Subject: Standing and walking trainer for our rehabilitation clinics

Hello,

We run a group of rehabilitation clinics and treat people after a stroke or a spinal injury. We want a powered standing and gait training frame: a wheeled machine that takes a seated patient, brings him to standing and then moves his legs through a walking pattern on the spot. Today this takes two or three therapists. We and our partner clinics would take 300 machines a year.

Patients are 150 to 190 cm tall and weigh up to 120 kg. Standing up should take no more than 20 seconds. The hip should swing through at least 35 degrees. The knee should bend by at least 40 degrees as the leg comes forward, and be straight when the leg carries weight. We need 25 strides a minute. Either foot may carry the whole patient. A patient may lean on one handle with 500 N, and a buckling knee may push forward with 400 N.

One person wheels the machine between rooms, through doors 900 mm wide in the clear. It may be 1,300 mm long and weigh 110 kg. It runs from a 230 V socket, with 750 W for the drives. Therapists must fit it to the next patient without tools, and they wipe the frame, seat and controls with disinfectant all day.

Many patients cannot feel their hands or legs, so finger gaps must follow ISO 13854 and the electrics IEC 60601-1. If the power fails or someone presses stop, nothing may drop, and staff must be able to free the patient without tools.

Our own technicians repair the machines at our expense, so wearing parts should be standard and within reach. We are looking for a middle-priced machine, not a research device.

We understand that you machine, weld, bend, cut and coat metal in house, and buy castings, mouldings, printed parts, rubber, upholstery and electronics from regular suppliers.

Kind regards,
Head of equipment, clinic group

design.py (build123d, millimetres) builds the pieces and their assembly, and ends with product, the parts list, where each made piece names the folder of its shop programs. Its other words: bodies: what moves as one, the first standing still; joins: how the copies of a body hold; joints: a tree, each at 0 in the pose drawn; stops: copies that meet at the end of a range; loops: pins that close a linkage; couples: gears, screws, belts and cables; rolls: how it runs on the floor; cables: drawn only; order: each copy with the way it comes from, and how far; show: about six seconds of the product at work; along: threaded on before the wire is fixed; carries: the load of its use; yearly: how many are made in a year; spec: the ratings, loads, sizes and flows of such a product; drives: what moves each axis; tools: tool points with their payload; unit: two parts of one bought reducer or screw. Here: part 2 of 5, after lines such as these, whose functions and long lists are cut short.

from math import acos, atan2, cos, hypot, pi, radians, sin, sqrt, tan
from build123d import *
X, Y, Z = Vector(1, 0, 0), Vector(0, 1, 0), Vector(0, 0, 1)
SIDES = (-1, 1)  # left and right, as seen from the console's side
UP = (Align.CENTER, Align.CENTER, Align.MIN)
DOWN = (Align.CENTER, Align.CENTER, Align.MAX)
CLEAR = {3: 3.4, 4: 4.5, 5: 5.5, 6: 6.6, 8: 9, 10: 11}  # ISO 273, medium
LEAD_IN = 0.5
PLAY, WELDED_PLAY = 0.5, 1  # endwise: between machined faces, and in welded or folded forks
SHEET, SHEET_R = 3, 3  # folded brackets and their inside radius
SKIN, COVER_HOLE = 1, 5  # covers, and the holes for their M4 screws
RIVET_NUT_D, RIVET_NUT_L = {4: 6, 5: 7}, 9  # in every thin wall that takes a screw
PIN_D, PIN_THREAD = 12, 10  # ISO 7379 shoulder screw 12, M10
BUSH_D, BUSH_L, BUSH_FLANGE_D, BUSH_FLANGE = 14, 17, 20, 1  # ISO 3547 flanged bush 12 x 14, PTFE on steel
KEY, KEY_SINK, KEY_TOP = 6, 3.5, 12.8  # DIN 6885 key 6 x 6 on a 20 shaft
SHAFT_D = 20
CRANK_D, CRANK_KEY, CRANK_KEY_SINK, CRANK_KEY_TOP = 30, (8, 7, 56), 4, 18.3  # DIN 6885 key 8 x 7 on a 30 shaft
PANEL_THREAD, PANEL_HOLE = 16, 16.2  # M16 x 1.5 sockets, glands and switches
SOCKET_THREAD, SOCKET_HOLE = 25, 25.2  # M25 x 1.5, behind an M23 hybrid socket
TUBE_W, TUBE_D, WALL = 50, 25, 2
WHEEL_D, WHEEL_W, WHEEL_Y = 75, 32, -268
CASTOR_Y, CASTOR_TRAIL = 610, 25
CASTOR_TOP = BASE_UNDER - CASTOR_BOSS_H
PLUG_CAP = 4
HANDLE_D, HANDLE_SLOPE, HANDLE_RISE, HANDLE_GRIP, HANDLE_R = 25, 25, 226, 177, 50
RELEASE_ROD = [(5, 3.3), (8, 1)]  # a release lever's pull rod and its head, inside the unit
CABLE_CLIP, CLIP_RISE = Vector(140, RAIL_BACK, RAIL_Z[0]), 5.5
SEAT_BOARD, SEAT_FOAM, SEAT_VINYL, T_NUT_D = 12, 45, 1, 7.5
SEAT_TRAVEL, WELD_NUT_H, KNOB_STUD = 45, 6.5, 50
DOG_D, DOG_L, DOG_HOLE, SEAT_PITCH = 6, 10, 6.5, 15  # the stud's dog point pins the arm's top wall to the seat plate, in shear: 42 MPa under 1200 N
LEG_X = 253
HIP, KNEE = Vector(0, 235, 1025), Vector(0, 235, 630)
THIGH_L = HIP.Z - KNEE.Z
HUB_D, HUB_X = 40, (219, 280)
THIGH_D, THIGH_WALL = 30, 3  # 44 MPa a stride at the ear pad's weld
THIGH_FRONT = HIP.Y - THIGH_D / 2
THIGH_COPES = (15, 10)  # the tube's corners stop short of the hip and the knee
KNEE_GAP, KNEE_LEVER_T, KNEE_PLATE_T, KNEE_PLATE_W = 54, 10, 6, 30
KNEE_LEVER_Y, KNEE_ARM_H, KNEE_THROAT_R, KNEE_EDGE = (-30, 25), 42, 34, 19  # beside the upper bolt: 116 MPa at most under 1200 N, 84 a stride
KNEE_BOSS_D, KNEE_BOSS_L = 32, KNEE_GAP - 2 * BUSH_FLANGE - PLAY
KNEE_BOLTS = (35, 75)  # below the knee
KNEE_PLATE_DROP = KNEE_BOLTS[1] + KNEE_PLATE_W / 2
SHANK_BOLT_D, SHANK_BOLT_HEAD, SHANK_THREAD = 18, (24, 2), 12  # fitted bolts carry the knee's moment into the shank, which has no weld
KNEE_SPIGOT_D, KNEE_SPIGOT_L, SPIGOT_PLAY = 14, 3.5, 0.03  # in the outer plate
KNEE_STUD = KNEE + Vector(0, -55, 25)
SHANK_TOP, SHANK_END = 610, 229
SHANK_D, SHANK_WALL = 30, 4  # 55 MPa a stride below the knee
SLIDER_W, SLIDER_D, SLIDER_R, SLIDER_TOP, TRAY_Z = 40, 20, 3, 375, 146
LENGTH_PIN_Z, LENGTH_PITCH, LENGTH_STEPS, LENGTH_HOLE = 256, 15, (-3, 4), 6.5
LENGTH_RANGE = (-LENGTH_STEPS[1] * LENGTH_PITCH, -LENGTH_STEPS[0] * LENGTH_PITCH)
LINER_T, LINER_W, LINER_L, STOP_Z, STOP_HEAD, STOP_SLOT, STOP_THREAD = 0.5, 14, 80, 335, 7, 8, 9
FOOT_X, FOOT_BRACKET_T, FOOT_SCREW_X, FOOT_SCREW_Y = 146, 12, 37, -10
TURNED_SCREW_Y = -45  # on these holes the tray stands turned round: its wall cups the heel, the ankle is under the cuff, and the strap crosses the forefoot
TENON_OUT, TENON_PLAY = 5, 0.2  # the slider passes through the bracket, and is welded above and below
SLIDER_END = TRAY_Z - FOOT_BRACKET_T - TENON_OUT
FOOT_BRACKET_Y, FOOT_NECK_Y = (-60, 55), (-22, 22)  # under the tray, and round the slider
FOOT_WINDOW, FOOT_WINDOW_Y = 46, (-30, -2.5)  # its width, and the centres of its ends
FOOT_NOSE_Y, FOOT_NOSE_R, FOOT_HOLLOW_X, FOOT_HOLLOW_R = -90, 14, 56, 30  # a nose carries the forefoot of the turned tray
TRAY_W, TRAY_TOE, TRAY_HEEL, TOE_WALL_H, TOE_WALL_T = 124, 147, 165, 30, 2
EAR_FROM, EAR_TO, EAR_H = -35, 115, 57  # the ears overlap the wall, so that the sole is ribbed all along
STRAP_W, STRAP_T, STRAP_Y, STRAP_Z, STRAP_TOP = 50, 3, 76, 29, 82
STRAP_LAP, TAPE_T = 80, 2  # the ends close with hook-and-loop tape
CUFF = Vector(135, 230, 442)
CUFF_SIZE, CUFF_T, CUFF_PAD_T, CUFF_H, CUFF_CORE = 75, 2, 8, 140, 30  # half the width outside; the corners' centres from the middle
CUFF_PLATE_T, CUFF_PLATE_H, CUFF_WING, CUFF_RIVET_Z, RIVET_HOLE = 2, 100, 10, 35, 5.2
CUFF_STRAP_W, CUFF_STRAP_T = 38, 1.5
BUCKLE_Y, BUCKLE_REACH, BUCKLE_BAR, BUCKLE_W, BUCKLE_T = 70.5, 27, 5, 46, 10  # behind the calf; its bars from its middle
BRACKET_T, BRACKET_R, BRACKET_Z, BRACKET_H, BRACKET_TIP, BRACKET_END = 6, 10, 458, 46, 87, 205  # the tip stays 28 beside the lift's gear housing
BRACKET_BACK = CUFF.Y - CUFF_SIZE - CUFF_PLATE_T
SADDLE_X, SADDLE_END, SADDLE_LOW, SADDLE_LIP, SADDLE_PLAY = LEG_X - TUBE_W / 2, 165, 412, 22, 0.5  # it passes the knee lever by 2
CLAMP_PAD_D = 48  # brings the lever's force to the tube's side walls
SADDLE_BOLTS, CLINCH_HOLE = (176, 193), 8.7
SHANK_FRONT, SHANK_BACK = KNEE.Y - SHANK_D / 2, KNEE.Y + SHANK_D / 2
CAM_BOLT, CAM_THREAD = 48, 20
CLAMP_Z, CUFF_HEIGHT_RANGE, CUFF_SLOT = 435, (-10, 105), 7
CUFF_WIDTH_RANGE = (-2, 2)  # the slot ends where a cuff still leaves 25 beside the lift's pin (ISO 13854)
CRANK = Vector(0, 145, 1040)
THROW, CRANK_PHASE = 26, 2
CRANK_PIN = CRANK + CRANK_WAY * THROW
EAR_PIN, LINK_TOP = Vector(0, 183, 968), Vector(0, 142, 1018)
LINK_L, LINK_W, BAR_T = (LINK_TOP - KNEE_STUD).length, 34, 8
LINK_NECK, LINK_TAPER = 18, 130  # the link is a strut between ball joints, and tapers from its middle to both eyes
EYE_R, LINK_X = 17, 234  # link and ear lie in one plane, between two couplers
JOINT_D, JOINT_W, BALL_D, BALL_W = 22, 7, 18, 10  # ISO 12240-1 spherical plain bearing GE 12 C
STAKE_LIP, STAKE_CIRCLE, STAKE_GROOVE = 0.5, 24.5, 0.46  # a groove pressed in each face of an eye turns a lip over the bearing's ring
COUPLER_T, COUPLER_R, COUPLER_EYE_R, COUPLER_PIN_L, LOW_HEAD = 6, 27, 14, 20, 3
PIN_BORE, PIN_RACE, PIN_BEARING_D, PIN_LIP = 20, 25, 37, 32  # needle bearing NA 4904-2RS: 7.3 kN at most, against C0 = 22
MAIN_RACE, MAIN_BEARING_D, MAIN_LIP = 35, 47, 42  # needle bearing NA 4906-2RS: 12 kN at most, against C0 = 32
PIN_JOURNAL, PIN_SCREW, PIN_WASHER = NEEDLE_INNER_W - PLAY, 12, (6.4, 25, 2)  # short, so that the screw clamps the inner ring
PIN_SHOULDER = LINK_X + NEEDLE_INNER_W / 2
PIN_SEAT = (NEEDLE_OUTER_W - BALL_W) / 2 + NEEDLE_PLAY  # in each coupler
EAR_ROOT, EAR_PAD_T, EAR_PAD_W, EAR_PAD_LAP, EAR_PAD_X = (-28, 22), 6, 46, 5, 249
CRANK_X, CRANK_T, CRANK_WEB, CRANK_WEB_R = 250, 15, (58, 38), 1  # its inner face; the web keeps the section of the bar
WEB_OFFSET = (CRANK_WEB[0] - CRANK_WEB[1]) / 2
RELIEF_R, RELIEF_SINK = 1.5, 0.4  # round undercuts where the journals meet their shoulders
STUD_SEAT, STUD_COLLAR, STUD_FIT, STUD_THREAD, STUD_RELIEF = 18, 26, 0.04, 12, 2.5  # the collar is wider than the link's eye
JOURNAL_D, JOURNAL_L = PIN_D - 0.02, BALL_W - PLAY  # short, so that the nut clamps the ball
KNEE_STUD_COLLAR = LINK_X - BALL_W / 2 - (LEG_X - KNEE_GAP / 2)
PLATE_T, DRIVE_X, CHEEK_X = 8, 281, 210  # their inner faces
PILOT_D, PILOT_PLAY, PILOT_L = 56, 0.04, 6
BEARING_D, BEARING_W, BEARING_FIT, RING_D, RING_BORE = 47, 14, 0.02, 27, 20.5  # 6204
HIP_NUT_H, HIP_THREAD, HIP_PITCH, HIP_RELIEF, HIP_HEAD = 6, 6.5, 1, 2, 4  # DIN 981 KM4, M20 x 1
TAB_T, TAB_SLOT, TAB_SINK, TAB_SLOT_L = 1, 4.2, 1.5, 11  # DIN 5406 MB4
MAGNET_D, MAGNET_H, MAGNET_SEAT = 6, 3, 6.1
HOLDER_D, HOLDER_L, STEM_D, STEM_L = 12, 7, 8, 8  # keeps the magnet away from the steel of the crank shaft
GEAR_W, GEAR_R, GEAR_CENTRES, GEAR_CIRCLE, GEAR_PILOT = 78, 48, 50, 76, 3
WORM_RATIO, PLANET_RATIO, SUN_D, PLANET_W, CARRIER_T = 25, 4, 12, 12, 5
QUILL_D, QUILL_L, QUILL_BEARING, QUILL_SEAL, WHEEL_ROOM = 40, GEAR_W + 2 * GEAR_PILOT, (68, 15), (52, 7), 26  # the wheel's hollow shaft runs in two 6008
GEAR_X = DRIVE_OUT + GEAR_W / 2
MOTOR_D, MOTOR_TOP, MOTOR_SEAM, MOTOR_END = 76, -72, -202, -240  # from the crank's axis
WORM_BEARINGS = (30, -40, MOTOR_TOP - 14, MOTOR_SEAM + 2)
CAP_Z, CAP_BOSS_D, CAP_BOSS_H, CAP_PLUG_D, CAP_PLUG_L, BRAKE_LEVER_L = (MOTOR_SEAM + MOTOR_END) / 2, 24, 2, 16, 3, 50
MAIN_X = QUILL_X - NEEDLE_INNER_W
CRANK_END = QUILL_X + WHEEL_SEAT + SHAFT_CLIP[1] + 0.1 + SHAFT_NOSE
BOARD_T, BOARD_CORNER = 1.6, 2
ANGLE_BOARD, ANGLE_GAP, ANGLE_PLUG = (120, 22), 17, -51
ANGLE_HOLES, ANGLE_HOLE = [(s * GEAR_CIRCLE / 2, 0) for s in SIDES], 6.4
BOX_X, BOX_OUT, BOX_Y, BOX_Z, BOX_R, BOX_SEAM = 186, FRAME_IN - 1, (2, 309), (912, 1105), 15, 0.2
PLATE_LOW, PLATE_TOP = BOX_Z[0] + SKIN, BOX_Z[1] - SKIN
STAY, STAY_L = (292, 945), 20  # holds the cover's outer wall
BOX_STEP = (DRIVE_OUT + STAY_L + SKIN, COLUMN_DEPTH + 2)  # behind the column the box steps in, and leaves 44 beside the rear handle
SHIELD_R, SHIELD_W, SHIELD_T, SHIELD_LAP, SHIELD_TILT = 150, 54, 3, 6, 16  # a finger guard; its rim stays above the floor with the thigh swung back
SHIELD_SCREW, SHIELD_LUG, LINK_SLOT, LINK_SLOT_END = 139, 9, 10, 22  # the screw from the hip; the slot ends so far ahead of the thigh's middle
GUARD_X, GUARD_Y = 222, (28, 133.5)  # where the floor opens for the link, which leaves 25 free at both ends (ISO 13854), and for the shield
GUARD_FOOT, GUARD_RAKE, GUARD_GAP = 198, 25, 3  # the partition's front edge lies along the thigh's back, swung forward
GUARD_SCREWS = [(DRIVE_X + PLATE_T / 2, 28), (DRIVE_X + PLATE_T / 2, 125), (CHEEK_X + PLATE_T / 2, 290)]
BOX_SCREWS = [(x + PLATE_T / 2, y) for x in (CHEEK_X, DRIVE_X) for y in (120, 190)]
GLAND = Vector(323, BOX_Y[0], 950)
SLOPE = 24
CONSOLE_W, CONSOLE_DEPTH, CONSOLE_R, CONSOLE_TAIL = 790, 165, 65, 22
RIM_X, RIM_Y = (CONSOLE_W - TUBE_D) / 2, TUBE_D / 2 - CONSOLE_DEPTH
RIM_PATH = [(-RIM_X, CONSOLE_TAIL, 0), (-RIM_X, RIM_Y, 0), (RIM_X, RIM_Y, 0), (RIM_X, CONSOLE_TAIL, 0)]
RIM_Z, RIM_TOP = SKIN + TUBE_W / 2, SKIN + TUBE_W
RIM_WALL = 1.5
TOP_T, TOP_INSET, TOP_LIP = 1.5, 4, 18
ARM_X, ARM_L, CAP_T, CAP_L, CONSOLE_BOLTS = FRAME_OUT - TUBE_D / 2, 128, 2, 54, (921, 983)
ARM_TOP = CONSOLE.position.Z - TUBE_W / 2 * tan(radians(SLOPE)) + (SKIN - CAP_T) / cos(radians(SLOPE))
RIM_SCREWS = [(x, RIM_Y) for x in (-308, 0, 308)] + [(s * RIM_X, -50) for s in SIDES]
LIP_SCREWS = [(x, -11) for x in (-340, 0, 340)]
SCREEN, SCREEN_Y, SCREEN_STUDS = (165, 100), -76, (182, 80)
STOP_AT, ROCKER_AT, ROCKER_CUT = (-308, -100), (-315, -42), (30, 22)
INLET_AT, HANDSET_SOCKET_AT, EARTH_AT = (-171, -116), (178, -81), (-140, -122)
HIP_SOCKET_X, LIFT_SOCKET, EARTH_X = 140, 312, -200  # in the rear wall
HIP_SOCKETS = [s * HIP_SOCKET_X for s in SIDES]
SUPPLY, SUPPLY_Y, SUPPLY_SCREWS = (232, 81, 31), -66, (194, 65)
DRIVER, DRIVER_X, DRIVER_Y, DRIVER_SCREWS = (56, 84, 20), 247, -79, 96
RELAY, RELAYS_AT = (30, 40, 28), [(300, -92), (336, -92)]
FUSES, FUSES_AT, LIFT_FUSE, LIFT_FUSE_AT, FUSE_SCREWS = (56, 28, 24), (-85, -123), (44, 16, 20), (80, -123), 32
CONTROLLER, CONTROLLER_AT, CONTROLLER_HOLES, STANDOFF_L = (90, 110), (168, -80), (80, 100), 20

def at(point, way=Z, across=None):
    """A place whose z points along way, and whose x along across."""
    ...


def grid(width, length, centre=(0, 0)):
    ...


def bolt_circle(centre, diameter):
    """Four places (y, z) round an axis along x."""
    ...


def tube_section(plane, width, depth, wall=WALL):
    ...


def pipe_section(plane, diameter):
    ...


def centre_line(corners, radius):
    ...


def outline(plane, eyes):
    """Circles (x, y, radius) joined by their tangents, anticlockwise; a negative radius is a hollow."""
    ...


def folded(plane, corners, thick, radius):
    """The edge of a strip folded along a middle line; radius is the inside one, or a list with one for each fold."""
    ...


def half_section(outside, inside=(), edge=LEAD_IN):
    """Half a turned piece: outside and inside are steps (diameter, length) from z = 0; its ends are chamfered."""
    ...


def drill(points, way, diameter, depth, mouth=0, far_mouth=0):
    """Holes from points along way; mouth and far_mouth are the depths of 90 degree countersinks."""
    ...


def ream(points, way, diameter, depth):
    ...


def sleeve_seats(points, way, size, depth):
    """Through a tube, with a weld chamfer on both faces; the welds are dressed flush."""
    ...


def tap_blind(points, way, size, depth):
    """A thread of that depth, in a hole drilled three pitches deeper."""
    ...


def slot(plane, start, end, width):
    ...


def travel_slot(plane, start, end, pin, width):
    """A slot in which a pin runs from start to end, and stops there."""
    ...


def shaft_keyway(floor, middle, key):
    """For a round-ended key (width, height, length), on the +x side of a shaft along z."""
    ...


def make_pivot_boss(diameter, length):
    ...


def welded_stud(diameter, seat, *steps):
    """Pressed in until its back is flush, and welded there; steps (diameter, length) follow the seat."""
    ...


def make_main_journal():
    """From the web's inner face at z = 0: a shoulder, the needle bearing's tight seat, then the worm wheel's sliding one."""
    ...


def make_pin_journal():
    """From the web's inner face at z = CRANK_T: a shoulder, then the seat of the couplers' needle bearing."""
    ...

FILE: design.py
def make_crank_shaft():
    """Shaft, web and pin are one piece. The web's inner face is z = 0."""
    with BuildPart() as shaft:
        with BuildSketch():
            with Locations((-WEB_OFFSET, 0)):
                RectangleRounded(*CRANK_WEB, CRANK_WEB_R)
        extrude(amount=CRANK_T)
        add(make_main_journal())
        with Locations(at((-THROW, 0, CRANK_T), -Z)):
            add(make_pin_journal())
        for x, z, diameter in ((0, MAIN_X + RELIEF_R, CRANK_D), (-THROW, PIN_SHOULDER - RELIEF_R, PIN_BORE)):
            with Locations((x, 0, z - CRANK_X)):
                Torus(diameter / 2 - RELIEF_SINK + RELIEF_R, RELIEF_R, mode=Mode.SUBTRACT)
        shaft_keyway(CRANK_D / 2 - CRANK_KEY_SINK, GEAR_X - CRANK_X, CRANK_KEY)
        drill([(0, 0, CRANK_END - CRANK_X)], -Z, STEM_D, STEM_L + 1, LEAD_IN)
        tap_blind([(-THROW, 0, PIN_SHOULDER - PIN_JOURNAL - CRANK_X)], Z, 6, PIN_SCREW)
    return shaft.part


def make_magnet_holder():
    with BuildPart() as holder:
        revolve(half_section([(STEM_D - 0.05, STEM_L), (HOLDER_D, HOLDER_L)]), Axis.Z)
        drill([(0, 0, STEM_L + HOLDER_L)], -Z, MAGNET_SEAT, MAGNET_H)
    return holder.part


def make_coupler(side):
    """Its large eye rides on the crank pin, the lower one swings the thigh, the front one carries the knee link. Two of them shut the bearing in; this one's seat looks toward side."""
    ear, link = EAR_PIN - CRANK_PIN, LINK_TOP - CRANK_PIN
    with BuildPart() as coupler:
        extrude(outline(Plane.YZ, [(ear.Y, ear.Z, COUPLER_EYE_R), (0, 0, COUPLER_R), (link.Y, link.Z, COUPLER_EYE_R)]), COUPLER_T / 2, both=True)
        drill([(-COUPLER_T / 2, 0, 0)], X, PIN_LIP, COUPLER_T)
        drill([(side * COUPLER_T / 2, 0, 0)], -side * X, PIN_BEARING_D - BEARING_FIT, PIN_SEAT, LEAD_IN)  # N7 for an NA 4904
        ream([eye - X * COUPLER_T / 2 for eye in (ear, link)], X, PIN_D, COUPLER_T)
    return coupler.part


def make_angle_board():
    with BuildPart() as board:
        with BuildSketch():
            RectangleRounded(*ANGLE_BOARD, BOARD_CORNER)
            with Locations(*ANGLE_HOLES):
                Circle(ANGLE_HOLE / 2, mode=Mode.SUBTRACT)
        extrude(amount=BOARD_T)
    return board.part


def make_hip_cover(side):
    """One blank: the top, with front, rear and inner wall folded from it, and the outer wall from the rear. The origin lies on its open side, level with the column's front."""
    (front, rear), inner, high = BOX_Y, BOX_X - BOX_OUT, BOX_Z[1] - BOX_Z[0]
    outer, step, r = BOX_STEP[0] - BOX_OUT, BOX_STEP[1], BOX_R
    mid, fold, seam = SKIN / 2, 2 * SKIN, SKIN + BOX_SEAM
    with BuildPart() as cover:
        extrude(folded(Plane.YZ, [(front + mid, r + BOX_SEAM), (front + mid, high - mid), (rear - mid, high - mid), (rear - mid, 0)], SKIN, r - SKIN), inner + seam)
        with Locations((outer - seam, step, 0)):
            Box(BOX_OUT, rear, high, align=Align.MIN, mode=Mode.SUBTRACT)
        extrude(outline(Plane.YZ.offset(inner), [(front + r, r, r), (rear, 0, 0), (rear - r, high - r, r), (front + r, high - r, r)]), SKIN)
        extrude(outline(Plane.YZ.offset(outer), [(step + SKIN, 0, 0), (rear, 0, 0), (rear - r, high - r, r), (step + SKIN, high, 0)]), -SKIN)
        with Locations((inner, front, high - fold)):  # room for the inner wall's fold
            Box(SKIN, rear - front, fold, align=Align.MIN, mode=Mode.SUBTRACT)
            with Locations((0, r, 0)):
                Box(fold, rear - front - 2 * r, fold, align=Align.MIN, mode=Mode.SUBTRACT)
        with Locations((outer, rear, 0)):  # and for the outer wall's
            Box(SKIN, fold, high, align=(Align.MAX, Align.MAX, Align.MIN), mode=Mode.SUBTRACT)
            Box(fold, fold, high - r, align=(Align.MAX, Align.MAX, Align.MIN), mode=Mode.SUBTRACT)
        extrude(folded(Plane.XZ.offset(-front - r - SKIN), [(inner + mid, high - r), (inner + mid, high - mid), (inner + r, high - mid)], SKIN, SKIN), rear - front - 2 * (r + SKIN), dir=Y)
        extrude(folded(Plane.XY, [(outer - r, rear - mid), (outer - mid, rear - mid), (outer - mid, rear - r)], SKIN, SKIN), high - r - SKIN, dir=Z)
        extrude(folded(Plane.XY, [(outer - mid, step + r), (outer - mid, step - mid), (0, step - mid)], SKIN, SKIN), high - seam, dir=Z)
        drill([(GLAND.X - BOX_OUT, front, GLAND.Z - BOX_Z[0])], Y, PANEL_HOLE, SKIN)
        drill([(x - BOX_OUT, y, high) for x, y in BOX_SCREWS], -Z, COVER_HOLE, SKIN)
        drill([(outer, STAY[0], STAY[1] - BOX_Z[0])], -X, COVER_HOLE, SKIN)
        if side < 0:
            mirror(about=Plane.YZ, mode=Mode.REPLACE)
    return cover.part


def make_hip_floor(side):
    """It shuts the crank in from below; a partition and a roof, folded from it, wall off the room behind the thigh. The origin lies under the drive plate's inner face."""
    (front, rear), (slot_y, edge_y), mid = BOX_Y, GUARD_Y, SKIN / 2
    inner, wall, link, back, roof = BOX_X + SKIN + BOX_SEAM - DRIVE_X, GUARD_X - DRIVE_X, LINK_X - DRIVE_X, rear - SKIN - PLAY, HIP.Z - BOX_Z[0]
    with BuildPart() as floor:
        extrude(folded(Plane.XZ.offset(-back), [(inner, mid), (wall + mid, mid), (wall + mid, roof + mid), (-BOX_SEAM, roof + mid)], SKIN, SKIN), back - GUARD_FOOT, dir=-Y)
        with BuildSketch(Plane.YZ):
            heel, clear = 3 * SKIN, HUB_D / 2 + GUARD_GAP
            Polygon((GUARD_FOOT, heel), (GUARD_FOOT + (roof - clear - heel) * tan(radians(GUARD_RAKE)), roof - clear), (HIP.Y + clear / 2, roof - clear), (HIP.Y + clear, roof - clear / 2), (HIP.Y + clear, roof + SKIN), (GUARD_FOOT, roof + SKIN), align=None)
        extrude(amount=wall, mode=Mode.SUBTRACT)
        extrude(folded(Plane.YZ.offset(inner), [(front + mid, 2 * BOX_R), (front + mid, mid), (slot_y, mid)], SKIN, BOX_R - SKIN), BOX_OUT - DRIVE_X - inner, dir=X)
        with Locations((inner, front, BOX_R)):
            Box(BOX_OUT, SKIN, BOX_R, align=Align.MIN, mode=Mode.SUBTRACT)
        with BuildSketch():
            Polygon((inner, slot_y), (PLATE_T + PLAY, slot_y), (PLATE_T + PLAY, edge_y), (wall - SKIN, edge_y), (wall - SKIN, GUARD_FOOT), (inner, GUARD_FOOT), align=None)
            with Locations((link, edge_y)):
                SlotOverall(2 * (edge_y - slot_y - SKIN), LINK_SLOT + PLAY, rotation=90, mode=Mode.SUBTRACT)
        extrude(amount=SKIN)
        drill([(x - DRIVE_X, y, 0) for x, y in GUARD_SCREWS], Z, CLEAR[4], SKIN)
        if side < 0:
            mirror(about=Plane.YZ, mode=Mode.REPLACE)
    return floor.part


def make_thigh_shield(side):
    """A drum's segment about the hip, ahead of the thigh: it fills the floor's opening throughout the swing, and leaves only the link's slot."""
    link = side * (LINK_X - LEG_X)
    with BuildPart() as shield:
        Cylinder(SHIELD_R, SHIELD_W, rotation=(0, 90, 0))
        Cylinder(SHIELD_R - SHIELD_T, SHIELD_W - 2 * SHIELD_T, rotation=(0, 90, 0), mode=Mode.SUBTRACT)
        split(bisect_by=Plane((0, 0, 0), z_dir=(-Z).rotate(Axis.X, -SHIELD_TILT)).offset(HIP.Z - PLATE_LOW - SHIELD_LAP))
        split(bisect_by=Plane((0, SHIELD_LUG, 0), z_dir=-Y))
        Box(TUBE_W, THIGH_D, THIGH_L, align=DOWN, mode=Mode.SUBTRACT)
        with Locations((link, -LINK_SLOT_END, 0)):
            Box(LINK_SLOT, SHIELD_R, THIGH_L, align=(Align.CENTER, Align.MAX, Align.MAX), mode=Mode.SUBTRACT)
        drill([(-SHIELD_W / 2, 0, -SHIELD_SCREW)], X, CLEAR[4], SHIELD_W)
    return shield.part


# Legs


def make_thigh():
    with BuildPart() as thigh:
        extrude(tube_section(Plane.XY.offset(-THIGH_COPES[0]), TUBE_W, THIGH_D, THIGH_WALL), sum(THIGH_COPES) - THIGH_L)
        drill([(-TUBE_W / 2, 0, 0)], X, HUB_D, TUBE_W)
        drill([(-TUBE_W / 2, 0, -THIGH_L)], X, KNEE_BOSS_D, TUBE_W)
        drill([(0, THIGH_D / 2, 2 * HUB_D - THIGH_L)], -Y, 3, THIGH_WALL)  # vent
        for s in SIDES:
            drill([(s * TUBE_W / 2, 0, -SHIELD_SCREW)], -s * X, 4, THIGH_WALL)  # M4 for the shield, where the swing does not bend the wall
    return thigh.part


def make_hip_hub():
    length = HUB_X[1] - HUB_X[0]
    with BuildPart() as hub:
        revolve(half_section([(HUB_D, length)], [(SHAFT_D, length)]), Axis.Z)
        Box(KEY_TOP, KEY, length, align=(Align.MIN, Align.CENTER, Align.MIN), mode=Mode.SUBTRACT)
    return hub.part


def make_knee_boss():
    return make_pivot_boss(KNEE_BOSS_D, KNEE_BOSS_L)


def make_ear_pad():
    """It spreads the ear's load to the thigh's side walls"""
    with BuildPart() as pad:
        with BuildSketch(Plane.XZ):
            RectangleRounded(EAR_PAD_W, EAR_ROOT[1] - EAR_ROOT[0] + 2 * EAR_PAD_LAP, SHEET_R)
        extrude(amount=EAR_PAD_T)
    return pad.part


def joint_seats(points, staked):
    """Eyes along x, N7 for a GE 12 C, which is pressed in and then staked on both faces."""
    seat, face, groove = (JOINT_D - BEARING_FIT) / 2, BAR_T / 2, STAKE_CIRCLE / 2
    ream([Vector(p) - X * face for p in points], X, 2 * seat, BAR_T)
    if staked:
        with Locations(*[at(Vector(p) + X * s * face, X * s) for p in points for s in SIDES]):
            Cylinder(seat + LEAD_IN, face - JOINT_W / 2, align=DOWN)
            Cylinder(seat - STAKE_LIP, face, align=DOWN, mode=Mode.SUBTRACT)
            Torus(groove, STAKE_GROOVE, mode=Mode.SUBTRACT)


def make_thigh_ear(staked=True):
    root = THIGH_FRONT - EAR_PAD_T - EAR_PIN.Y
    with BuildPart() as ear:
        extrude(outline(Plane.YZ, [(0, 0, EYE_R), (root, EAR_ROOT[0], 0), (root, EAR_ROOT[1], 0)]), BAR_T / 2, both=True)
        joint_seats([(0, 0, 0)], staked)
    return ear.part


def make_link(staked=True):
    edge = [(LINK_NECK / 2, -LINK_L), (LINK_W / 2, LINK_TAPER - LINK_L), (LINK_W / 2, -LINK_TAPER), (LINK_NECK / 2, 0)]
    with BuildPart() as link:
        with BuildSketch(Plane.YZ):
            Polygon(*edge, *[(-y, z) for y, z in edge[::-1]], align=None)
            with Locations((0, 0), (0, -LINK_L)):
                Circle(EYE_R)
        extrude(amount=BAR_T / 2, both=True)
        joint_seats([(0, 0, 0), (0, 0, -LINK_L)], staked)
    return link.part


def knee_holes(thick, bolt):
    ream([(-thick / 2, 0, 0)], X, PIN_D, thick)
    ream([(-thick / 2, 0, -z) for z in KNEE_BOLTS], X, bolt, thick)


def make_knee_lever():
    """It alone holds the knee, and is wider at the upper bolt, where its moment is greatest, than at the lower one."""
    stud, (front, rear), low, throat = KNEE_STUD - KNEE, KNEE_LEVER_Y, -KNEE_BOLTS[1] - KNEE_EDGE, KNEE_THROAT_R
    top, under, nose = stud.Z + KNEE_ARM_H / 2, stud.Z - KNEE_ARM_H / 2, stud.Y - KNEE_EDGE
    with BuildPart() as lever:
        extrude(outline(Plane.YZ, [(rear - 16, low + 16, 16), (rear - 34, top - 34, 34), (nose + 12, top - 12, 12), (nose + 8, under + 8, 8), (front - throat, under - throat, -throat), (16 - KNEE_EDGE, low + 16, 16)]), KNEE_LEVER_T / 2, both=True)
        knee_holes(KNEE_LEVER_T, SHANK_BOLT_D)
        ream([stud - X * KNEE_LEVER_T / 2], X, STUD_SEAT, KNEE_LEVER_T)
    return lever.part


def make_knee_plate():
    with BuildPart() as plate:
        extrude(slot(Plane.YZ, (0, 0), (0, KNEE_PLATE_W / 2 - KNEE_PLATE_DROP), KNEE_PLATE_W), KNEE_PLATE_T / 2, both=True)
        knee_holes(KNEE_PLATE_T, KNEE_SPIGOT_D)
    return plate.part


def make_shank_bolt():
    """Pressed through the knee lever and both side walls of the shank; its spigot carries the outer plate."""
    with BuildPart() as bolt:
        revolve(half_section([SHANK_BOLT_HEAD, (SHANK_BOLT_D + STUD_FIT, KNEE_LEVER_T + KNEE_GAP - PLAY), (KNEE_SPIGOT_D - SPIGOT_PLAY, KNEE_SPIGOT_L + PLAY), (6, STUD_RELIEF), (8, SHANK_THREAD)]), Axis.Z)  # M8 with its relief
    return bolt.part


def make_knee_stud():
    return welded_stud(STUD_SEAT, KNEE_LEVER_T, (STUD_COLLAR, KNEE_STUD_COLLAR), (JOURNAL_D, JOURNAL_L), (7.8, STUD_RELIEF), (PIN_THREAD, STUD_THREAD))  # M10 with its relief


def make_shank():
    with BuildPart() as shank:
        extrude(tube_section(Plane.XY.offset(SHANK_END - KNEE.Z), TUBE_W, SHANK_D, SHANK_WALL), SHANK_TOP - SHANK_END)
        ream([(-TUBE_W / 2, 0, -z) for z in KNEE_BOLTS], X, SHANK_BOLT_D, TUBE_W)
        drill([(0, -SHANK_D / 2, LENGTH_PIN_Z - KNEE.Z)], Y, LENGTH_HOLE, SHANK_D)
        extrude(travel_slot(Plane.XZ, *[(0, CLAMP_Z - KNEE.Z + z) for z in CUFF_HEIGHT_RANGE], 6, CUFF_SLOT), SHANK_D, both=True, mode=Mode.SUBTRACT)
        extrude(travel_slot(Plane.YZ, *[(0, STOP_Z - KNEE.Z + z) for z in LENGTH_RANGE], STOP_HEAD, STOP_SLOT), TUBE_W, both=True, mode=Mode.SUBTRACT)
    return shank.part


def make_slider():
    """Solid bar: 24 MPa at its weld with 1200 N on the tray, 58 with the weight at the strap."""
    with BuildPart() as slider:
        with BuildSketch():
            RectangleRounded(SLIDER_W, SLIDER_D, SLIDER_R)
        extrude(amount=SLIDER_TOP - SLIDER_END)
        drill([(0, -SLIDER_D / 2, LENGTH_PIN_Z - SLIDER_END + k * LENGTH_PITCH) for k in range(LENGTH_STEPS[0], LENGTH_STEPS[1] + 1)], Y, LENGTH_HOLE, SLIDER_D)
        for s in SIDES:
            tap_blind([(s * SLIDER_W / 2, 0, STOP_Z - SLIDER_END)], -s * X, 4, STOP_THREAD)
    return slider.part


def make_slider_liner():
    """A channel round one edge of the slider, whose side is z = 0."""
    side, mid = (SLIDER_D + LINER_T) / 2, LINER_T / 2
    with BuildPart() as liner:
        extrude(folded(Plane.YZ, [(-side, -LINER_W), (-side, mid), (side, mid), (side, -LINER_W)], LINER_T, SLIDER_R), LINER_L / 2, both=True)
        drill([(0, 0, 0)], Z, CLEAR[4], LINER_T)
    return liner.part

def make_foot_bracket():
    tray, r = FOOT_X - LEG_X, 8
    step, outer, (front, rear), (neck_front, neck_rear) = -TUBE_W / 2, SLIDER_W / 2 + 2, FOOT_BRACKET_Y, FOOT_NECK_Y
    nose = [(tray, FOOT_NOSE_Y + FOOT_NOSE_R, FOOT_NOSE_R), (tray + FOOT_HOLLOW_X, front - FOOT_HOLLOW_R, -FOOT_HOLLOW_R)]
    eyes = [*nose, (step - r, front + r, r), (step + 2 * r, neck_front - 2 * r, -2 * r), (outer, neck_front + r, r), (outer, neck_rear - r, r), (step - r, rear - r, r), (tray, rear - r, r)]
    with BuildPart() as bracket:
        extrude(outline(Plane.XY, [(tray - FOOT_SCREW_X, FOOT_SCREW_Y, FOOT_BRACKET_T), *eyes]), FOOT_BRACKET_T / 2, both=True)
        with BuildSketch():
            RectangleRounded(SLIDER_W + 2 * TENON_PLAY, SLIDER_D + 2 * TENON_PLAY, SLIDER_R + TENON_PLAY)
        extrude(amount=FOOT_BRACKET_T, both=True, mode=Mode.SUBTRACT)
        extrude(slot(Plane.XY, *[(tray, y) for y in FOOT_WINDOW_Y], FOOT_WINDOW), FOOT_BRACKET_T, both=True, mode=Mode.SUBTRACT)
        drill([(tray + s * FOOT_SCREW_X, FOOT_SCREW_Y, -FOOT_BRACKET_T / 2) for s in SIDES], Z, 6, FOOT_BRACKET_T)
    return bracket.part


def make_foot_tray():
    half, r = TRAY_W / 2, 20
    side = half + SHEET_R + SHEET / 2
    with BuildPart() as tray:
        extrude(folded(Plane.XZ.offset(-EAR_FROM), [(-side, EAR_H), (-side, SHEET / 2), (side, SHEET / 2), (side, EAR_H)], SHEET, SHEET_R), EAR_TO - EAR_FROM, dir=Y)
        extrude(outline(Plane.YZ, [(EAR_FROM, 0, 0), (EAR_TO, 0, 0), (EAR_TO - 8, EAR_H - 8, 8), (STRAP_Y - STRAP_W / 2, EAR_H - 8, 8), (EAR_FROM + 8, TOE_WALL_H - 10, 8)]), TRAY_W, both=True, mode=Mode.INTERSECT)
        extrude(outline(Plane.XY, [(0, half - TRAY_TOE, half), (half - r, TRAY_HEEL - r, r), (r - half, TRAY_HEEL - r, r)]), SHEET)
        extrude(slot(Plane.YZ, *[(STRAP_Y + s * STRAP_W / 2, STRAP_Z) for s in SIDES], 2 * SHEET), TRAY_W, both=True, mode=Mode.SUBTRACT)
        drill([(s * FOOT_SCREW_X, y, 0) for s in SIDES for y in (FOOT_SCREW_Y, TURNED_SCREW_Y)], Z, CLEAR[6], SHEET)
    return tray.part


def make_toe_wall():
    with BuildPart() as wall:
        with BuildSketch():
            SlotOverall(2 * TRAY_TOE, TRAY_W, rotation=90)
            SlotOverall(2 * (TRAY_TOE - TOE_WALL_T), TRAY_W - 2 * TOE_WALL_T, rotation=90, mode=Mode.SUBTRACT)
            Rectangle(2 * TRAY_W, TRAY_TOE, align=(Align.CENTER, Align.MIN), mode=Mode.SUBTRACT)
        extrude(amount=TOE_WALL_H)
    return wall.part


def make_foot_strap():
    """Its middle is stuck to the sole, so that it stays when it is opened. Its ends pass through both ears, and lap over the instep."""
    outer, inner, sole = TRAY_W / 2 + 3 * STRAP_T, TRAY_W / 2 - PLAY, SHEET + STRAP_T / 2

    def half(side, top):
        return [(side * inner, sole), (side * inner, STRAP_Z), (side * outer, STRAP_Z), (side * outer, top), (-side * STRAP_LAP / 2, top)]

    top = STRAP_TOP - STRAP_T / 2
    with BuildPart() as strap:
        extrude(folded(Plane.XZ, half(-1, top - STRAP_T - TAPE_T)[::-1] + half(1, top), STRAP_T, [26, *[STRAP_T] * 6, 26]), STRAP_W / 2, both=True)
    return strap.part


def make_cuff_saddle(side):
    """It slides on the shank's front face; its lip lies along the tube's side, and keeps it square. The origin lies in the clamp's hole."""
    half = BRACKET_T / 2
    lip, arm = TUBE_W / 2 + SADDLE_PLAY + half, SADDLE_X - LEG_X + half
    low, top = SADDLE_LOW - CLAMP_Z, BRACKET_Z + BRACKET_H / 2 - CLAMP_Z
    with BuildPart() as saddle:
        extrude(folded(Plane.XY.offset(low), [(lip, SHANK_D - 2 * SHANK_WALL + 1), (lip, -half), (arm, -half), (arm, SADDLE_END - SHANK_FRONT)], BRACKET_T, BRACKET_T), top - low)
        with Locations((lip - half - BRACKET_T, 0, low + SADDLE_LIP)):
            Box(TUBE_D, 2 * TUBE_D, top - low, align=(Align.MIN, Align.CENTER, Align.MIN), mode=Mode.SUBTRACT)
        drill([(0, 0, 0)], -Y, CLINCH_HOLE, BRACKET_T)  # for a self-clinching nut M6
        drill([(arm - half, y - SHANK_FRONT, BRACKET_Z - CLAMP_Z) for y in SADDLE_BOLTS], X, CLEAR[6], BRACKET_T)
        if side < 0:
            mirror(about=Plane.YZ, mode=Mode.REPLACE)
    return saddle.part


def make_clamp_pad():
    with BuildPart() as pad:
        with BuildSketch():
            Circle(CLAMP_PAD_D / 2)
            Circle(CLEAR[6] / 2, mode=Mode.SUBTRACT)
        extrude(amount=BRACKET_T)
    return pad.part


def make_cuff_bracket():
    """The origin lies on its rear face, where the cuff's stud passes."""
    side, half = SADDLE_X + 1.5 * BRACKET_T - CUFF.X, BRACKET_T / 2
    tip, edge = BRACKET_TIP - CUFF.X, BRACKET_H / 2
    with BuildPart() as bracket:
        extrude(folded(Plane.XY, [(tip, -half), (side, -half), (side, BRACKET_END - BRACKET_BACK)], BRACKET_T, BRACKET_R), edge, both=True)
        fillet(bracket.edges().filter_by(Axis.X).group_by(Axis.Y)[-1], 6)
        extrude(outline(Plane.XZ, [(tip + 8, 0, 8), (tip + 28, 12 - edge, 12), (side + half, -edge, 0), (side + half, edge, 0), (tip + 28, edge - 12, 12)]), CUFF_SIZE, both=True, mode=Mode.INTERSECT)
        extrude(travel_slot(Plane.XZ, *[(x, 0) for x in CUFF_WIDTH_RANGE], 6, CUFF_SLOT), BRACKET_T, mode=Mode.SUBTRACT)
        extrude(slot(Plane.YZ.offset(side), *[(y + s * 3 - BRACKET_BACK, 0) for s, y in zip(SIDES, SADDLE_BOLTS)], CLEAR[6]), BRACKET_T, both=True, mode=Mode.SUBTRACT)
    return bracket.part


def cuff_point(size, facet, along=0):
    """A point on one of the cuff's eight facets, counted from the front; size is its distance from the middle."""
    return Vector(along, -size).rotate(Axis.Z, 45 * facet)


def cuff_band(inside, thick, first, last, past=0):
    """A band round the cuff from the middle of one facet to the middle of another, and past them."""
    size = inside + thick / 2
    corners = [cuff_point(size, k, size * tan(radians(22.5))) for k in range(first, last)]
    return folded(Plane.XY, [tuple(p)[:2] for p in (cuff_point(size, first, -past), *corners, cuff_point(size, last, past))], thick, inside - CUFF_CORE)


def rivet_places(size):
    """(point, outward) on both front slopes of the cuff, about the height of the bracket."""
    return [(cuff_point(size, s) + Z * z, cuff_point(1, s)) for s in SIDES for z in (-CUFF_RIVET_Z, CUFF_RIVET_Z)]


def make_cuff_plate():
    with BuildPart() as plate:
        extrude(cuff_band(CUFF_SIZE, CUFF_PLATE_T, -1, 1, CUFF_WING), CUFF_PLATE_H / 2, both=True)
        fillet([e for e in plate.edges().filter_by(GeomType.LINE) if abs(e.length - CUFF_PLATE_T) < 1e-3 and e.center().Y > cuff_point(CUFF_SIZE, 1).Y], 8)
        drill([(0, -CUFF_SIZE, 0)], -Y, 6, CUFF_PLATE_T)  # for a self-clinching stud M6
        for point, out in rivet_places(CUFF_SIZE):
            drill([point], out, RIVET_HOLE, CUFF_PLATE_T)
    return plate.part


def make_cuff():
    """Open at the back, where the shin is laid in."""
    with BuildPart() as cuff:
        extrude(cuff_band(CUFF_SIZE - CUFF_T, CUFF_T, -3, 3, CUFF_WING), CUFF_H / 2, both=True)
        for point, out in rivet_places(CUFF_SIZE):
            drill([point + Z * (BRACKET_Z - CUFF.Z)], -out, RIVET_HOLE, CUFF_T)
    return cuff.part


def make_cuff_pad():
    with BuildPart() as pad:
        extrude(cuff_band(CUFF_SIZE - CUFF_T - CUFF_PAD_T, CUFF_PAD_T, -3, 3, CUFF_WING), CUFF_H / 2, both=True)
    return pad.part


def webbing(side, lift, end):
    """Sewn along the cuff's side and rear slope, and folded back round a bar of the buckle. The end leaves, lift above the slope, by a step (x, y)."""
    size, wrap = CUFF_SIZE + CUFF_STRAP_T / 2, (BUCKLE_BAR + CUFF_STRAP_T) / 2
    slope, under, over, turn = size * sqrt(2), BUCKLE_Y - wrap, BUCKLE_Y + wrap, BUCKLE_REACH - wrap
    back = slope + lift * sqrt(2) - over
    corners = [(size, -CUFF_WING), (size, slope - size), (slope - under, under), (turn, under), (turn, over), (back, over), (back + end[0], over + end[1])]
    with BuildPart() as strap:
        extrude(folded(Plane.XY, [(side * x, y) for x, y in corners], CUFF_STRAP_T, [CUFF_SIZE - CUFF_CORE, 3, 2, 2, 5]), CUFF_STRAP_W / 2, both=True)
    return strap.part


def make_cuff_strap():
    """It runs through the tongue's ladder lock, and its tail is pulled to tighten the cuff."""
    return webbing(-1, 0, (34, 20))


def make_buckle_strap():
    """Its end is sewn down."""
    return webbing(1, CUFF_STRAP_T + 0.5, (20, -20))


# Console


def make_console_rim():
    with BuildPart() as rim:
        sweep(tube_section(Plane.XZ.offset(-CONSOLE_TAIL).shift_origin(RIM_PATH[0]), TUBE_D, TUBE_W, RIM_WALL), centre_line(RIM_PATH, CONSOLE_R))
        drill([(x, y, -TUBE_W / 2) for x, y in RIM_SCREWS], Z, RIVET_NUT_D[4], RIM_WALL)
    return rim.part


def console_plan(height, inset, rear):
    side, front, r = RIM_X - CONSOLE_R, RIM_Y + CONSOLE_R, CONSOLE_R + TUBE_D / 2 - inset
    return outline(Plane.XY.offset(height), [(-side, front, r), (side, front, r), (side + r, rear, 0), (-side - r, rear, 0)])


def make_console_top():
    """The top, with the rear wall and a lip for the floor folded from it."""
    fold, half = -2 * TOP_T, RIM_X - TUBE_D / 2 - PLAY
    top, low, back = RIM_TOP + TOP_T / 2, SKIN + TOP_T / 2, -TOP_T / 2
    with BuildPart() as panel:
        extrude(console_plan(RIM_TOP, TOP_INSET, fold), TOP_T)
        extrude(folded(Plane.YZ, [(-TOP_LIP, top), (back, top), (back, low), (-TOP_LIP, low)], TOP_T, TOP_T), half, both=True)
        with BuildSketch(Plane.XY.offset(RIM_TOP)):
            with Locations((0, SCREEN_Y)):
                RectangleRounded(SCREEN[0] + 0.6, SCREEN[1] + 0.6, 1)
            with Locations(*grid(*SCREEN_STUDS, (0, SCREEN_Y))):
                Circle(3 / 2)  # for self-clinching studs M3
            with Locations(STOP_AT):
                Circle(PANEL_HOLE / 2)
            with Locations(ROCKER_AT):
                Rectangle(*ROCKER_CUT)
        extrude(amount=TOP_T, mode=Mode.SUBTRACT)
        drill([(x, 0, RIM_Z) for x in HIP_SOCKETS], -Y, SOCKET_HOLE, TOP_T)
        drill([(LIFT_SOCKET, 0, RIM_Z)], -Y, PANEL_HOLE, TOP_T)
        drill([(EARTH_X, 0, RIM_Z)], -Y, CLEAR[4], TOP_T)
        drill([(x, y, SKIN) for x, y in LIP_SCREWS], Z, RIVET_NUT_D[4], TOP_T)
    return panel.part


def unit_screws():
    """Where the supply, the drivers, the relays and the fuse holders are screwed to the console's floor."""
    relays = [(x, y + s * RELAY[1] / 4) for x, y in RELAYS_AT for s in SIDES]
    fuses = [(x + s * FUSE_SCREWS / 2, y) for x, y in (FUSES_AT, LIFT_FUSE_AT) for s in SIDES]
    return [(0, SUPPLY_Y), *grid(*SUPPLY_SCREWS, (0, SUPPLY_Y))] + grid(2 * DRIVER_X, DRIVER_SCREWS, (0, DRIVER_Y)) + relays + fuses


def make_console_floor():
    with BuildPart() as floor:
        extrude(console_plan(0, TOP_INSET, -TOP_T), SKIN)
        for points, diameter in (
            (RIM_SCREWS + LIP_SCREWS, COVER_HOLE),
            ([EARTH_AT], CLEAR[4]),
            (unit_screws(), CLEAR[3]),
            (grid(*CONTROLLER_HOLES, CONTROLLER_AT), 4.2),  # for self-clinching standoffs M3
            ([INLET_AT, HANDSET_SOCKET_AT], PANEL_HOLE),
        ):
            drill([(x, y, 0) for x, y in points], Z, diameter, SKIN)
    return floor.part


def make_console_arm():
    with BuildPart() as arm:
        extrude(tube_section(Plane.XY.offset(TUBE_W), TUBE_D, TUBE_W), -ARM_L - 2 * TUBE_W)
        square = Z.rotate(Axis.X, -SLOPE)
        split(bisect_by=Plane((0, 0, 0), z_dir=-square))
        split(bisect_by=Plane((0, 0, -ARM_L), z_dir=square))
        sleeve_seats([(0, -TUBE_W / 2, z - ARM_TOP) for z in CONSOLE_BOLTS], Y, 10, TUBE_W)
    return arm.part


def make_arm_cap():
    with BuildPart() as cap:
        with BuildSketch():
            RectangleRounded(TUBE_D, CAP_L - 2, 2 * WALL)
        extrude(amount=CAP_T)
    return cap.part


def make_controller_board():
    with BuildPart() as board:
        with BuildSketch():
            RectangleRounded(*CONTROLLER, BOARD_CORNER)
            with Locations(*grid(*CONTROLLER_HOLES)):
                Circle(3.2 / 2, mode=Mode.SUBTRACT)
        extrude(amount=BOARD_T)
    return board.part


# Standard parts


def shank_and_socket(size, length, top, flats):
    """A screw's shank, and the key's socket in its head."""
    Cylinder(size / 2, length, align=DOWN)
    with BuildSketch(Plane.XY.offset(top)) as socket:
        RegularPolygon(flats / 2, 6, major_radius=False)
    extrude(socket.sketch, -0.6 * flats, mode=Mode.SUBTRACT)


def hexagon(flats, height=0):
    with BuildSketch(Plane.XY.offset(height)) as shape:
        RegularPolygon(flats / 2, 6, major_radius=False)
    return shape.sketch


def make_button_screw(size, length):
    head, high, flats = {3: (5.7, 1.65, 2), 4: (7.6, 2.2, 2.5), 5: (9.5, 2.75, 3), 6: (10.5, 3.3, 4), 8: (14, 4.4, 5), 10: (17.5, 5.5, 6)}[size]
    with BuildPart() as screw:
        with BuildSketch(Plane.XZ):
            with BuildLine():
                Polyline((0.22 * head, high), (0, high), (0, 0), (head / 2, 0), (head / 2, 0.15 * high))
                RadiusArc((0.22 * head, high), (head / 2, 0.15 * high), 0.55 * head)
            make_face()
        revolve(axis=Axis.Z)
        shank_and_socket(size, length, high, flats)
    return screw.part


def make_cap_screw(size, length):
    head, flats = {4: (7, 3), 8: (13, 6)}[size]
    with BuildPart() as screw:
        Cylinder(head / 2, size, align=UP)
        shank_and_socket(size, length, size, flats)
    return screw.part


def make_countersunk_screw(size, length):
    with BuildPart() as screw:
        Cone(size / 2, 1.12 * size, 0.62 * size, align=DOWN)
        shank_and_socket(size, length, 0, {6: 4, 8: 5}[size])
    return screw.part


def make_shoulder_screw(length, head=9):
    """ISO 7379, shoulder 12 f9, M10 x 16."""
    with BuildPart() as screw:
        revolve(half_section([(18, head)]), Axis.Z)
        Cylinder(JOURNAL_D / 2, length, align=DOWN)
        shank_and_socket(PIN_THREAD, length + 16, head, 6)
    return screw.part


def make_nut(size, flats, high, collar=0):
    """A hexagon nut; a lock nut has a collar."""
    with BuildPart() as nut:
        extrude(hexagon(flats), high)
        if collar:
            with Locations((0, 0, high)):
                Cone(0.47 * flats, 0.4 * flats + 0.2, collar, align=UP)
        drill([(0, 0, 0)], Z, size, high + collar)
    return nut.part


def make_lock_nut(size):
    return make_nut(size, *{6: (10, 5.2, 1.8), 8: (13, 6.8, 2.4), 10: (16, 8.4, 3)}[size])


def make_flanged(plain):
    """An M8 head or nut, with a flange that spans a spigot's hole."""
    with BuildPart() as flanged:
        add(plain)
        add(make_ring(10, 17.8, 1.2))
    return flanged.part


def make_dome_nut():
    with BuildPart() as nut:
        extrude(hexagon(16), 8)
        Cylinder(7.6, 20, align=UP)
        fillet(nut.edges().sort_by(Axis.Z)[-1], 7)
        drill([(0, 0, 0)], Z, 10, 13)
    return nut.part


def make_ring(bore, outside, high):
    """Washers, spacers, seals and bearing rings."""
    with BuildPart() as ring:
        revolve(half_section([(outside, high)], [(bore, high)], edge=0.3 * (high > 5)), Axis.Z)
    return ring.part


def make_e_clip(groove, outside, thick):
    with BuildPart() as clip:
        with BuildSketch():
            Circle(outside / 2)
            Circle(groove / 2, mode=Mode.SUBTRACT)
            Rectangle(outside, 0.82 * groove, align=(Align.MIN, Align.CENTER), mode=Mode.SUBTRACT)
        extrude(amount=thick)
    return clip.part


def make_circlip(groove, thick):
    """DIN 471."""
    with BuildPart() as clip:
        with BuildSketch():
            Circle(groove / 2 + 2.5)
            with Locations((groove / 2 + 2, 0)):
                RectangleRounded(5, 10, 1.5)
            Circle(groove / 2, mode=Mode.SUBTRACT)
            Rectangle(groove, 1.5, align=(Align.MIN, Align.CENTER), mode=Mode.SUBTRACT)
            with Locations(*[(groove / 2 + 2.2, s * 2.8) for s in SIDES]):
                Circle(1, mode=Mode.SUBTRACT)
        extrude(amount=thick)
    return clip.part


def make_rivet_nut(size):
    """Flush with z = 0. The bulge that setting raises behind the wall is left off"""
    with BuildPart() as nut:
        Cylinder(RIVET_NUT_D[size] / 2, RIVET_NUT_L, align=DOWN)
        Hole(size / 2)
    return nut.part


def flanged_ring(bore, outside, length, flange_d, flange):
    """The flange stands on z = 0, and the sleeve points down."""
    with BuildPart() as ring:
        revolve(half_section([(outside, length - flange), (flange_d, flange)], [(bore, length)], edge=0.3).moved(Pos(0, 0, flange - length)), Axis.Z)
    return ring.part


def make_bush():
    return flanged_ring(PIN_D + 0.02, BUSH_D + 0.04, BUSH_L, BUSH_FLANGE_D, BUSH_FLANGE)


def make_joint_ring():
    """The outer ring of a GE 12 C, about its middle."""
    with BuildPart() as ring:
        Cylinder(JOINT_D / 2, JOINT_W)
        Sphere(BALL_D / 2 + 0.03, mode=Mode.SUBTRACT)
    return ring.part


def make_joint_ball():
    with BuildPart() as ball:
        Sphere(BALL_D / 2)
        Cylinder(BALL_D, BALL_W, mode=Mode.INTERSECT)
        Hole(PIN_D / 2)
    return ball.part


def make_key(width, high, length):
    with BuildPart() as key:
        with BuildSketch():
            SlotOverall(length, width)
        extrude(amount=high)
    return key.part


def make_hip_nut():
    with BuildPart() as nut:
        revolve(half_section([(26, 1), (32, HIP_NUT_H - 1)], [(SHAFT_D, HIP_NUT_H)], edge=0), Axis.Z)
        with PolarLocations(16, 4):
            Box(4, 4, HIP_NUT_H, align=UP, mode=Mode.SUBTRACT)
    return nut.part


def make_tab_washer():
    """DIN 5406 MB4, with the one tab that is bent into the nut's slot; its other tabs are left off"""
    with BuildPart() as washer:
        revolve(half_section([(26, TAB_T)], [(SHAFT_D + 0.1, TAB_T)], edge=0), Axis.Z)
        with Locations((SHAFT_D / 2 - TAB_SINK + 0.1, 0, 0)):
            Box(3, 4, TAB_T, align=(Align.MIN, Align.CENTER, Align.MIN))
        with BuildSketch(Plane.XZ):
            Polygon((12.5, 0), (13.3, 0), (15.1, 1.5), (15.1, 5), (14.1, 5), (14.1, 1.9), (13.1, TAB_T), (12.5, TAB_T), align=None)
        extrude(amount=1.9, both=True)
    return washer.part


def make_pin(diameter, length):
    """Magnets, and self-clinching studs, whose flush head and ribs are left off"""
    with BuildPart() as pin:
        Cylinder(diameter / 2, length, align=UP)
    return pin.part


def make_rivet(diameter, grip):
    with BuildPart() as rivet:
        Cylinder(diameter / 2, grip, align=DOWN)
        for base, way in ((0, 1), (-grip, -1)):
            with BuildSketch(Plane.XZ):
                with BuildLine():
                    crown, rim = (0, base + way * 0.6 * diameter), (0.875 * diameter, base)
                    Polyline(crown, (0, base), rim)
                    TangentArc(crown, rim, tangent=(1, 0))
                make_face()
            revolve(axis=Axis.Z)
    return rivet.part


def make_clinch_nut():
    with BuildPart() as nut:
        Cylinder(11 / 2, 4, align=UP)
        Cylinder(CLINCH_HOLE / 2, 0.9, align=DOWN)
        Hole(6 / 2)
    return nut.part


def make_hex_standoff():
    with BuildPart() as standoff:
        extrude(hexagon(7), STAY_L)
        Cylinder(4 / 2, PLATE_T, align=DOWN)
        drill([(0, 0, STAY_L)], -Z, 4, STAY_L / 2)
    return standoff.part


def make_t_nut():
    with BuildPart() as nut:
        Cylinder(19 / 2, 1.5, align=UP)
        Cylinder(T_NUT_D / 2, 11, align=DOWN)
        drill([(0, 0, 1.5)], -Z, 6, 12.5)
    return nut.part


def make_tube_plug(width, depth, wall):
    with BuildPart() as plug:
        with BuildSketch():
            RectangleRounded(width, depth, 2 * wall)
        extrude(amount=PLUG_CAP)
        fillet(plug.edges().group_by(Axis.Z)[-1], 2)
        extrude(tube_section(Plane.XY, width - 2 * wall + 0.06, depth - 2 * wall + 0.06, wall / 2), -12)
    return plug.part


def make_round_plug():
    with BuildPart() as plug:
        Cylinder(HANDLE_D / 2, 2, align=UP)
        fillet(plug.edges().sort_by(Axis.Z)[-1], 1.5)
        extrude(pipe_section(Plane.XY, HANDLE_D - 2 * WALL + 0.06), -12)
    return plug.part


def make_gland():
    with BuildPart() as gland:
        Cylinder(PANEL_THREAD / 2, 8, align=DOWN)
        extrude(hexagon(19), 3.5)
        Cylinder(15.2 / 2, 7, align=UP)
        with Locations((0, 0, 5.5)):
            Cylinder(21.2 / 2, 19.5, align=UP)
        fillet(gland.edges().sort_by(Axis.Z)[-1], 4)
        drill([(0, 0, 25)], -Z, 9, 33)
    return gland.part


def make_cable_clip():
    """The cable runs along x."""
    with BuildPart() as clip:
        Box(20, 20, 2, align=UP)
        with Locations((0, 0, CLIP_RISE)):
            Cylinder(4.7, 10, rotation=(0, 90, 0))
            Cylinder(3.1, 20, rotation=(0, 90, 0), mode=Mode.SUBTRACT)
            Box(10, 4, 5, align=UP, mode=Mode.SUBTRACT)
    return clip.part


# Knobs and levers


def make_star_knob():
    with BuildPart() as knob:
        with BuildSketch(Plane.XY.offset(10)):
            Circle(31)
            with PolarLocations(41, 7):
                Circle(15, mode=Mode.SUBTRACT)
            fillet(vertices(), 4)
        extrude(amount=18)
        Cylinder(11, 10, align=UP)
        Cylinder(8 / 2, KNOB_STUD, align=DOWN)
        Cylinder(DOG_D / 2, KNOB_STUD + DOG_L, align=DOWN)
    return knob.part


def make_wing_knob():
    with BuildPart() as knob:
        with BuildSketch(Plane.XY.offset(6)):
            Ellipse(21, 7)
        extrude(amount=12)
        Cylinder(7.5, 18, align=UP)
        drill([(0, 0, 0)], Z, 6, 18)
    return knob.part


def make_clamp_lever():
    """A cam lever on its M6 bolt, closed; the lever lies along x."""
    with BuildPart() as lever:
        Cylinder(10, 3, align=UP)
        extrude(outline(Plane.XZ, [(0, 9.5, 7.5), (55, 9, 2)]), 5, both=True)
        Cylinder(6 / 2, CAM_BOLT, align=DOWN)
    return lever.part


def buckle_half(side, split):
    """From the split to one bar, round which the webbing goes."""
    with BuildPart() as half:
        with BuildSketch(Plane.XZ):
            RectangleRounded(2 * BUCKLE_REACH + 9, BUCKLE_W, 3)
            with Locations((split - side * BUCKLE_W, 0)):
                Rectangle(2 * BUCKLE_W, BUCKLE_W, mode=Mode.SUBTRACT)
            with Locations((side * (BUCKLE_REACH + 0.5), 0)):
                Rectangle(10, CUFF_STRAP_W + 1, mode=Mode.SUBTRACT)
        extrude(amount=BUCKLE_T / 2, both=True)
        with BuildSketch():
            with Locations((side * BUCKLE_REACH, 0)):
                RectangleRounded(BUCKLE_BAR, BUCKLE_BAR, 2)
        extrude(amount=CUFF_STRAP_W / 2 + 1, both=True)
    return half.part


def make_buckle():
    with BuildPart() as socket:
        add(buckle_half(1, -6))
        with Locations((6, 0, 0)):
            Box(26, 6, 40, mode=Mode.SUBTRACT)
        with Locations((10, 0, 0)):
            Box(12, 6, BUCKLE_W, mode=Mode.SUBTRACT)  # windows for finger and thumb
    return socket.part


def make_buckle_tongue():
    with BuildPart() as tongue:
        add(buckle_half(-1, -6))
        with BuildSketch(Plane.XZ):
            Polygon((-7, 17), (15, 17), (15, 19), (4, 22.5), (4, 19.8), (-7, 19.8), align=None)
            mirror(about=Plane.XZ)
            with Locations((4, 0)):
                Rectangle(22, 8)
        extrude(amount=2.8, both=True)
    return tongue.part


# Wheels


def make_front_wheel():
    with BuildPart() as wheel:
        Cylinder(WHEEL_D / 2, WHEEL_W)
        fillet(wheel.edges().filter_by(GeomType.CIRCLE), 7)
        Cylinder(18, WHEEL_W + 8)
        Hole(14.1 / 2)
    return wheel.part


def make_wheel_sleeve():
    collar = (TUBE_W - WHEEL_W - 8 - PLAY) / 2
    with BuildPart() as sleeve:
        revolve(half_section([(20, collar), (14, TUBE_W - 2 * collar), (20, collar)], [(10.2, TUBE_W)]), Axis.Z)
    return sleeve.part


def make_castor_stem():
    with BuildPart() as stem:
        Cylinder(10 / 2, 15, align=UP)
        extrude(hexagon(17), -6)
        Cylinder(6, 20, align=DOWN)
    return stem.part


def make_castor_body():
    axle = WHEEL_D / 2 - CASTOR_TOP
    with BuildPart() as body:
        with Locations((0, 0, -6.1)):
            Cylinder(17, 18, align=DOWN)
        extrude(outline(Plane.YZ, [(0, -30, 16), (CASTOR_TRAIL, axle, 14), (CASTOR_TRAIL + 18, -32, 10)]), 7, both=True)
        drill([(0, 0, 0)], -Z, 12.1, 20.1)
        drill([(-7, CASTOR_TRAIL, axle)], X, 10.1, 14)
    return body.part


def make_castor_pedal():
    with BuildPart() as pedal:
        with BuildSketch(Plane.XY.offset(-22)):
            with Locations((0, CASTOR_TRAIL + 30)):
                RectangleRounded(36, 44, 8)
        extrude(amount=5)
        add(make_castor_body(), mode=Mode.SUBTRACT)
    return pedal.part


def make_castor_wheels():
    with BuildPart() as wheels:
        with Locations(*[(0, 0, s * 15.3) for s in SIDES]):
            Cylinder(WHEEL_D / 2, 16)
        fillet(wheels.edges().filter_by(GeomType.CIRCLE), 4)
        Cylinder(5, 30)
    return wheels.part


# Hip gear motor: the origin lies on the output axis


def on_worm(z):
    return Locations((0, -GEAR_CENTRES, z))


def make_gear_case():
    half = GEAR_W / 2
    with BuildPart() as case:
        Cylinder(GEAR_R, GEAR_W, rotation=(0, 90, 0))
        Cylinder((PILOT_D - PILOT_PLAY) / 2, QUILL_L, rotation=(0, 90, 0))
        with on_worm(MOTOR_TOP):
            Cylinder(28, 122, align=UP)
            Cylinder(MOTOR_D / 2, 10, align=UP)
        for diameter, width in ((84, WHEEL_ROOM), (QUILL_BEARING[0], WHEEL_ROOM + 2 * QUILL_BEARING[1]), (QUILL_SEAL[0], GEAR_W - 2), (MAIN_LIP, QUILL_L)):
            Cylinder(diameter / 2, width, rotation=(0, 90, 0), mode=Mode.SUBTRACT)
        for diameter, low, length in ((22, -30, 60), (32, WORM_BEARINGS[0], 10), (32, WORM_BEARINGS[1], 10), (24, MOTOR_TOP, 32), (14, 40, 2), (SUN_D * (PLANET_RATIO - 1) + PLAY, MOTOR_TOP, PLANET_W + CARRIER_T + PLAY)):
            with on_worm(low):
                Cylinder(diameter / 2, length, align=UP, mode=Mode.SUBTRACT)
        for s in SIDES:
            drill([(s * half, y, z) for y, z in bolt_circle(Vector(), GEAR_CIRCLE)], -s * X, 6, 12)
    return case.part


def make_worm_wheel():
    """Drawn to its pitch circle, on its hollow shaft along z."""
    with BuildPart() as wheel:
        Cylinder(40.5, 22)
        Cylinder(QUILL_D / 2 + 3, WHEEL_ROOM - 0.2)
        Cylinder((QUILL_D - PILOT_PLAY) / 2, QUILL_L)
        Hole(CRANK_D / 2)
        Box(CRANK_KEY_TOP, CRANK_KEY[0], QUILL_L, align=(Align.MIN, Align.CENTER, Align.CENTER), mode=Mode.SUBTRACT)
    return wheel.part


def make_worm():
    with BuildPart() as worm:
        Cylinder(9, 59.8)
        with Locations((0, 0, 40)):
            Cylinder(11.96 / 2, 40 - MOTOR_TOP - PLANET_W - CARRIER_T, align=DOWN)
        extrude(hexagon(10, MOTOR_TOP + PLANET_W), CARRIER_T)
    return worm.part


def make_planet_carrier():
    """It drives the worm by a hexagon. Its three planets are drawn to their pitch circles"""
    with BuildPart() as carrier:
        Cylinder(1.5 * SUN_D - PLAY, CARRIER_T, align=UP)
        extrude(hexagon(10), CARRIER_T, mode=Mode.SUBTRACT)
        with PolarLocations(SUN_D, 3):
            Cylinder(SUN_D / 2 - 0.2, PLANET_W - PLAY, align=DOWN)
    return carrier.part


def make_motor_rotor():
    with BuildPart() as rotor:
        with Locations((0, 0, MOTOR_TOP)):
            Cylinder(11.96 / 2, MOTOR_TOP - MOTOR_END - 8, align=DOWN)
            Cylinder(11.96 / 2, PLANET_W - PLAY, align=UP)  # the sun
        with Locations((0, 0, -95)):
            Cylinder(18, MOTOR_TOP - MOTOR_SEAM - 44, align=DOWN)
        extrude(hexagon(5, MOTOR_END + 8), 8, mode=Mode.SUBTRACT)  # for a key, when the crank's zero is set
    return rotor.part


def make_motor_stator():
    length = MOTOR_TOP - MOTOR_SEAM
    with BuildPart() as stator:
        revolve(half_section([(MOTOR_D, length)], [(26, 2), (32, 10), (60, 6), (37, length - 38), (60, 6), (32, 10), (26, 4)]), Axis.Z)
        with Locations((0, 4 - MOTOR_D / 2, GLAND.Z - CRANK.Z - MOTOR_SEAM)):
            Box(30, 20, 20, align=(Align.CENTER, Align.MAX, Align.CENTER))  # terminal box
    return stator.part


def make_motor_cap():
    length = MOTOR_SEAM - MOTOR_END
    with BuildPart() as cap:
        revolve(half_section([(MOTOR_D, length)], [(8, 3), (MOTOR_D - 6, length - 3)], edge=1), Axis.Z)
        for s in SIDES:
            with Locations(at((s * (MOTOR_D / 2 - 2), 0, length / 2), s * X)):
                Cylinder(CAP_BOSS_D / 2, CAP_BOSS_H + 2, align=UP)
            drill([(s * (MOTOR_D / 2 + CAP_BOSS_H), 0, length / 2)], -s * X, CAP_PLUG_D, CAP_PLUG_L)
        drill([(0, MOTOR_D / 2, length / 2)], -Y, *RELEASE_ROD[0])
    return cap.part


def make_cap_plug():
    with BuildPart() as plug:
        Cylinder(CAP_PLUG_D / 2, CAP_PLUG_L, align=DOWN)
        Box(CAP_PLUG_D, 1.5, 1, align=DOWN, mode=Mode.SUBTRACT)
    return plug.part


def make_release_rod():
    with BuildPart() as rod:
        revolve(half_section(RELEASE_ROD, edge=0), Axis.Z)
    return rod.part
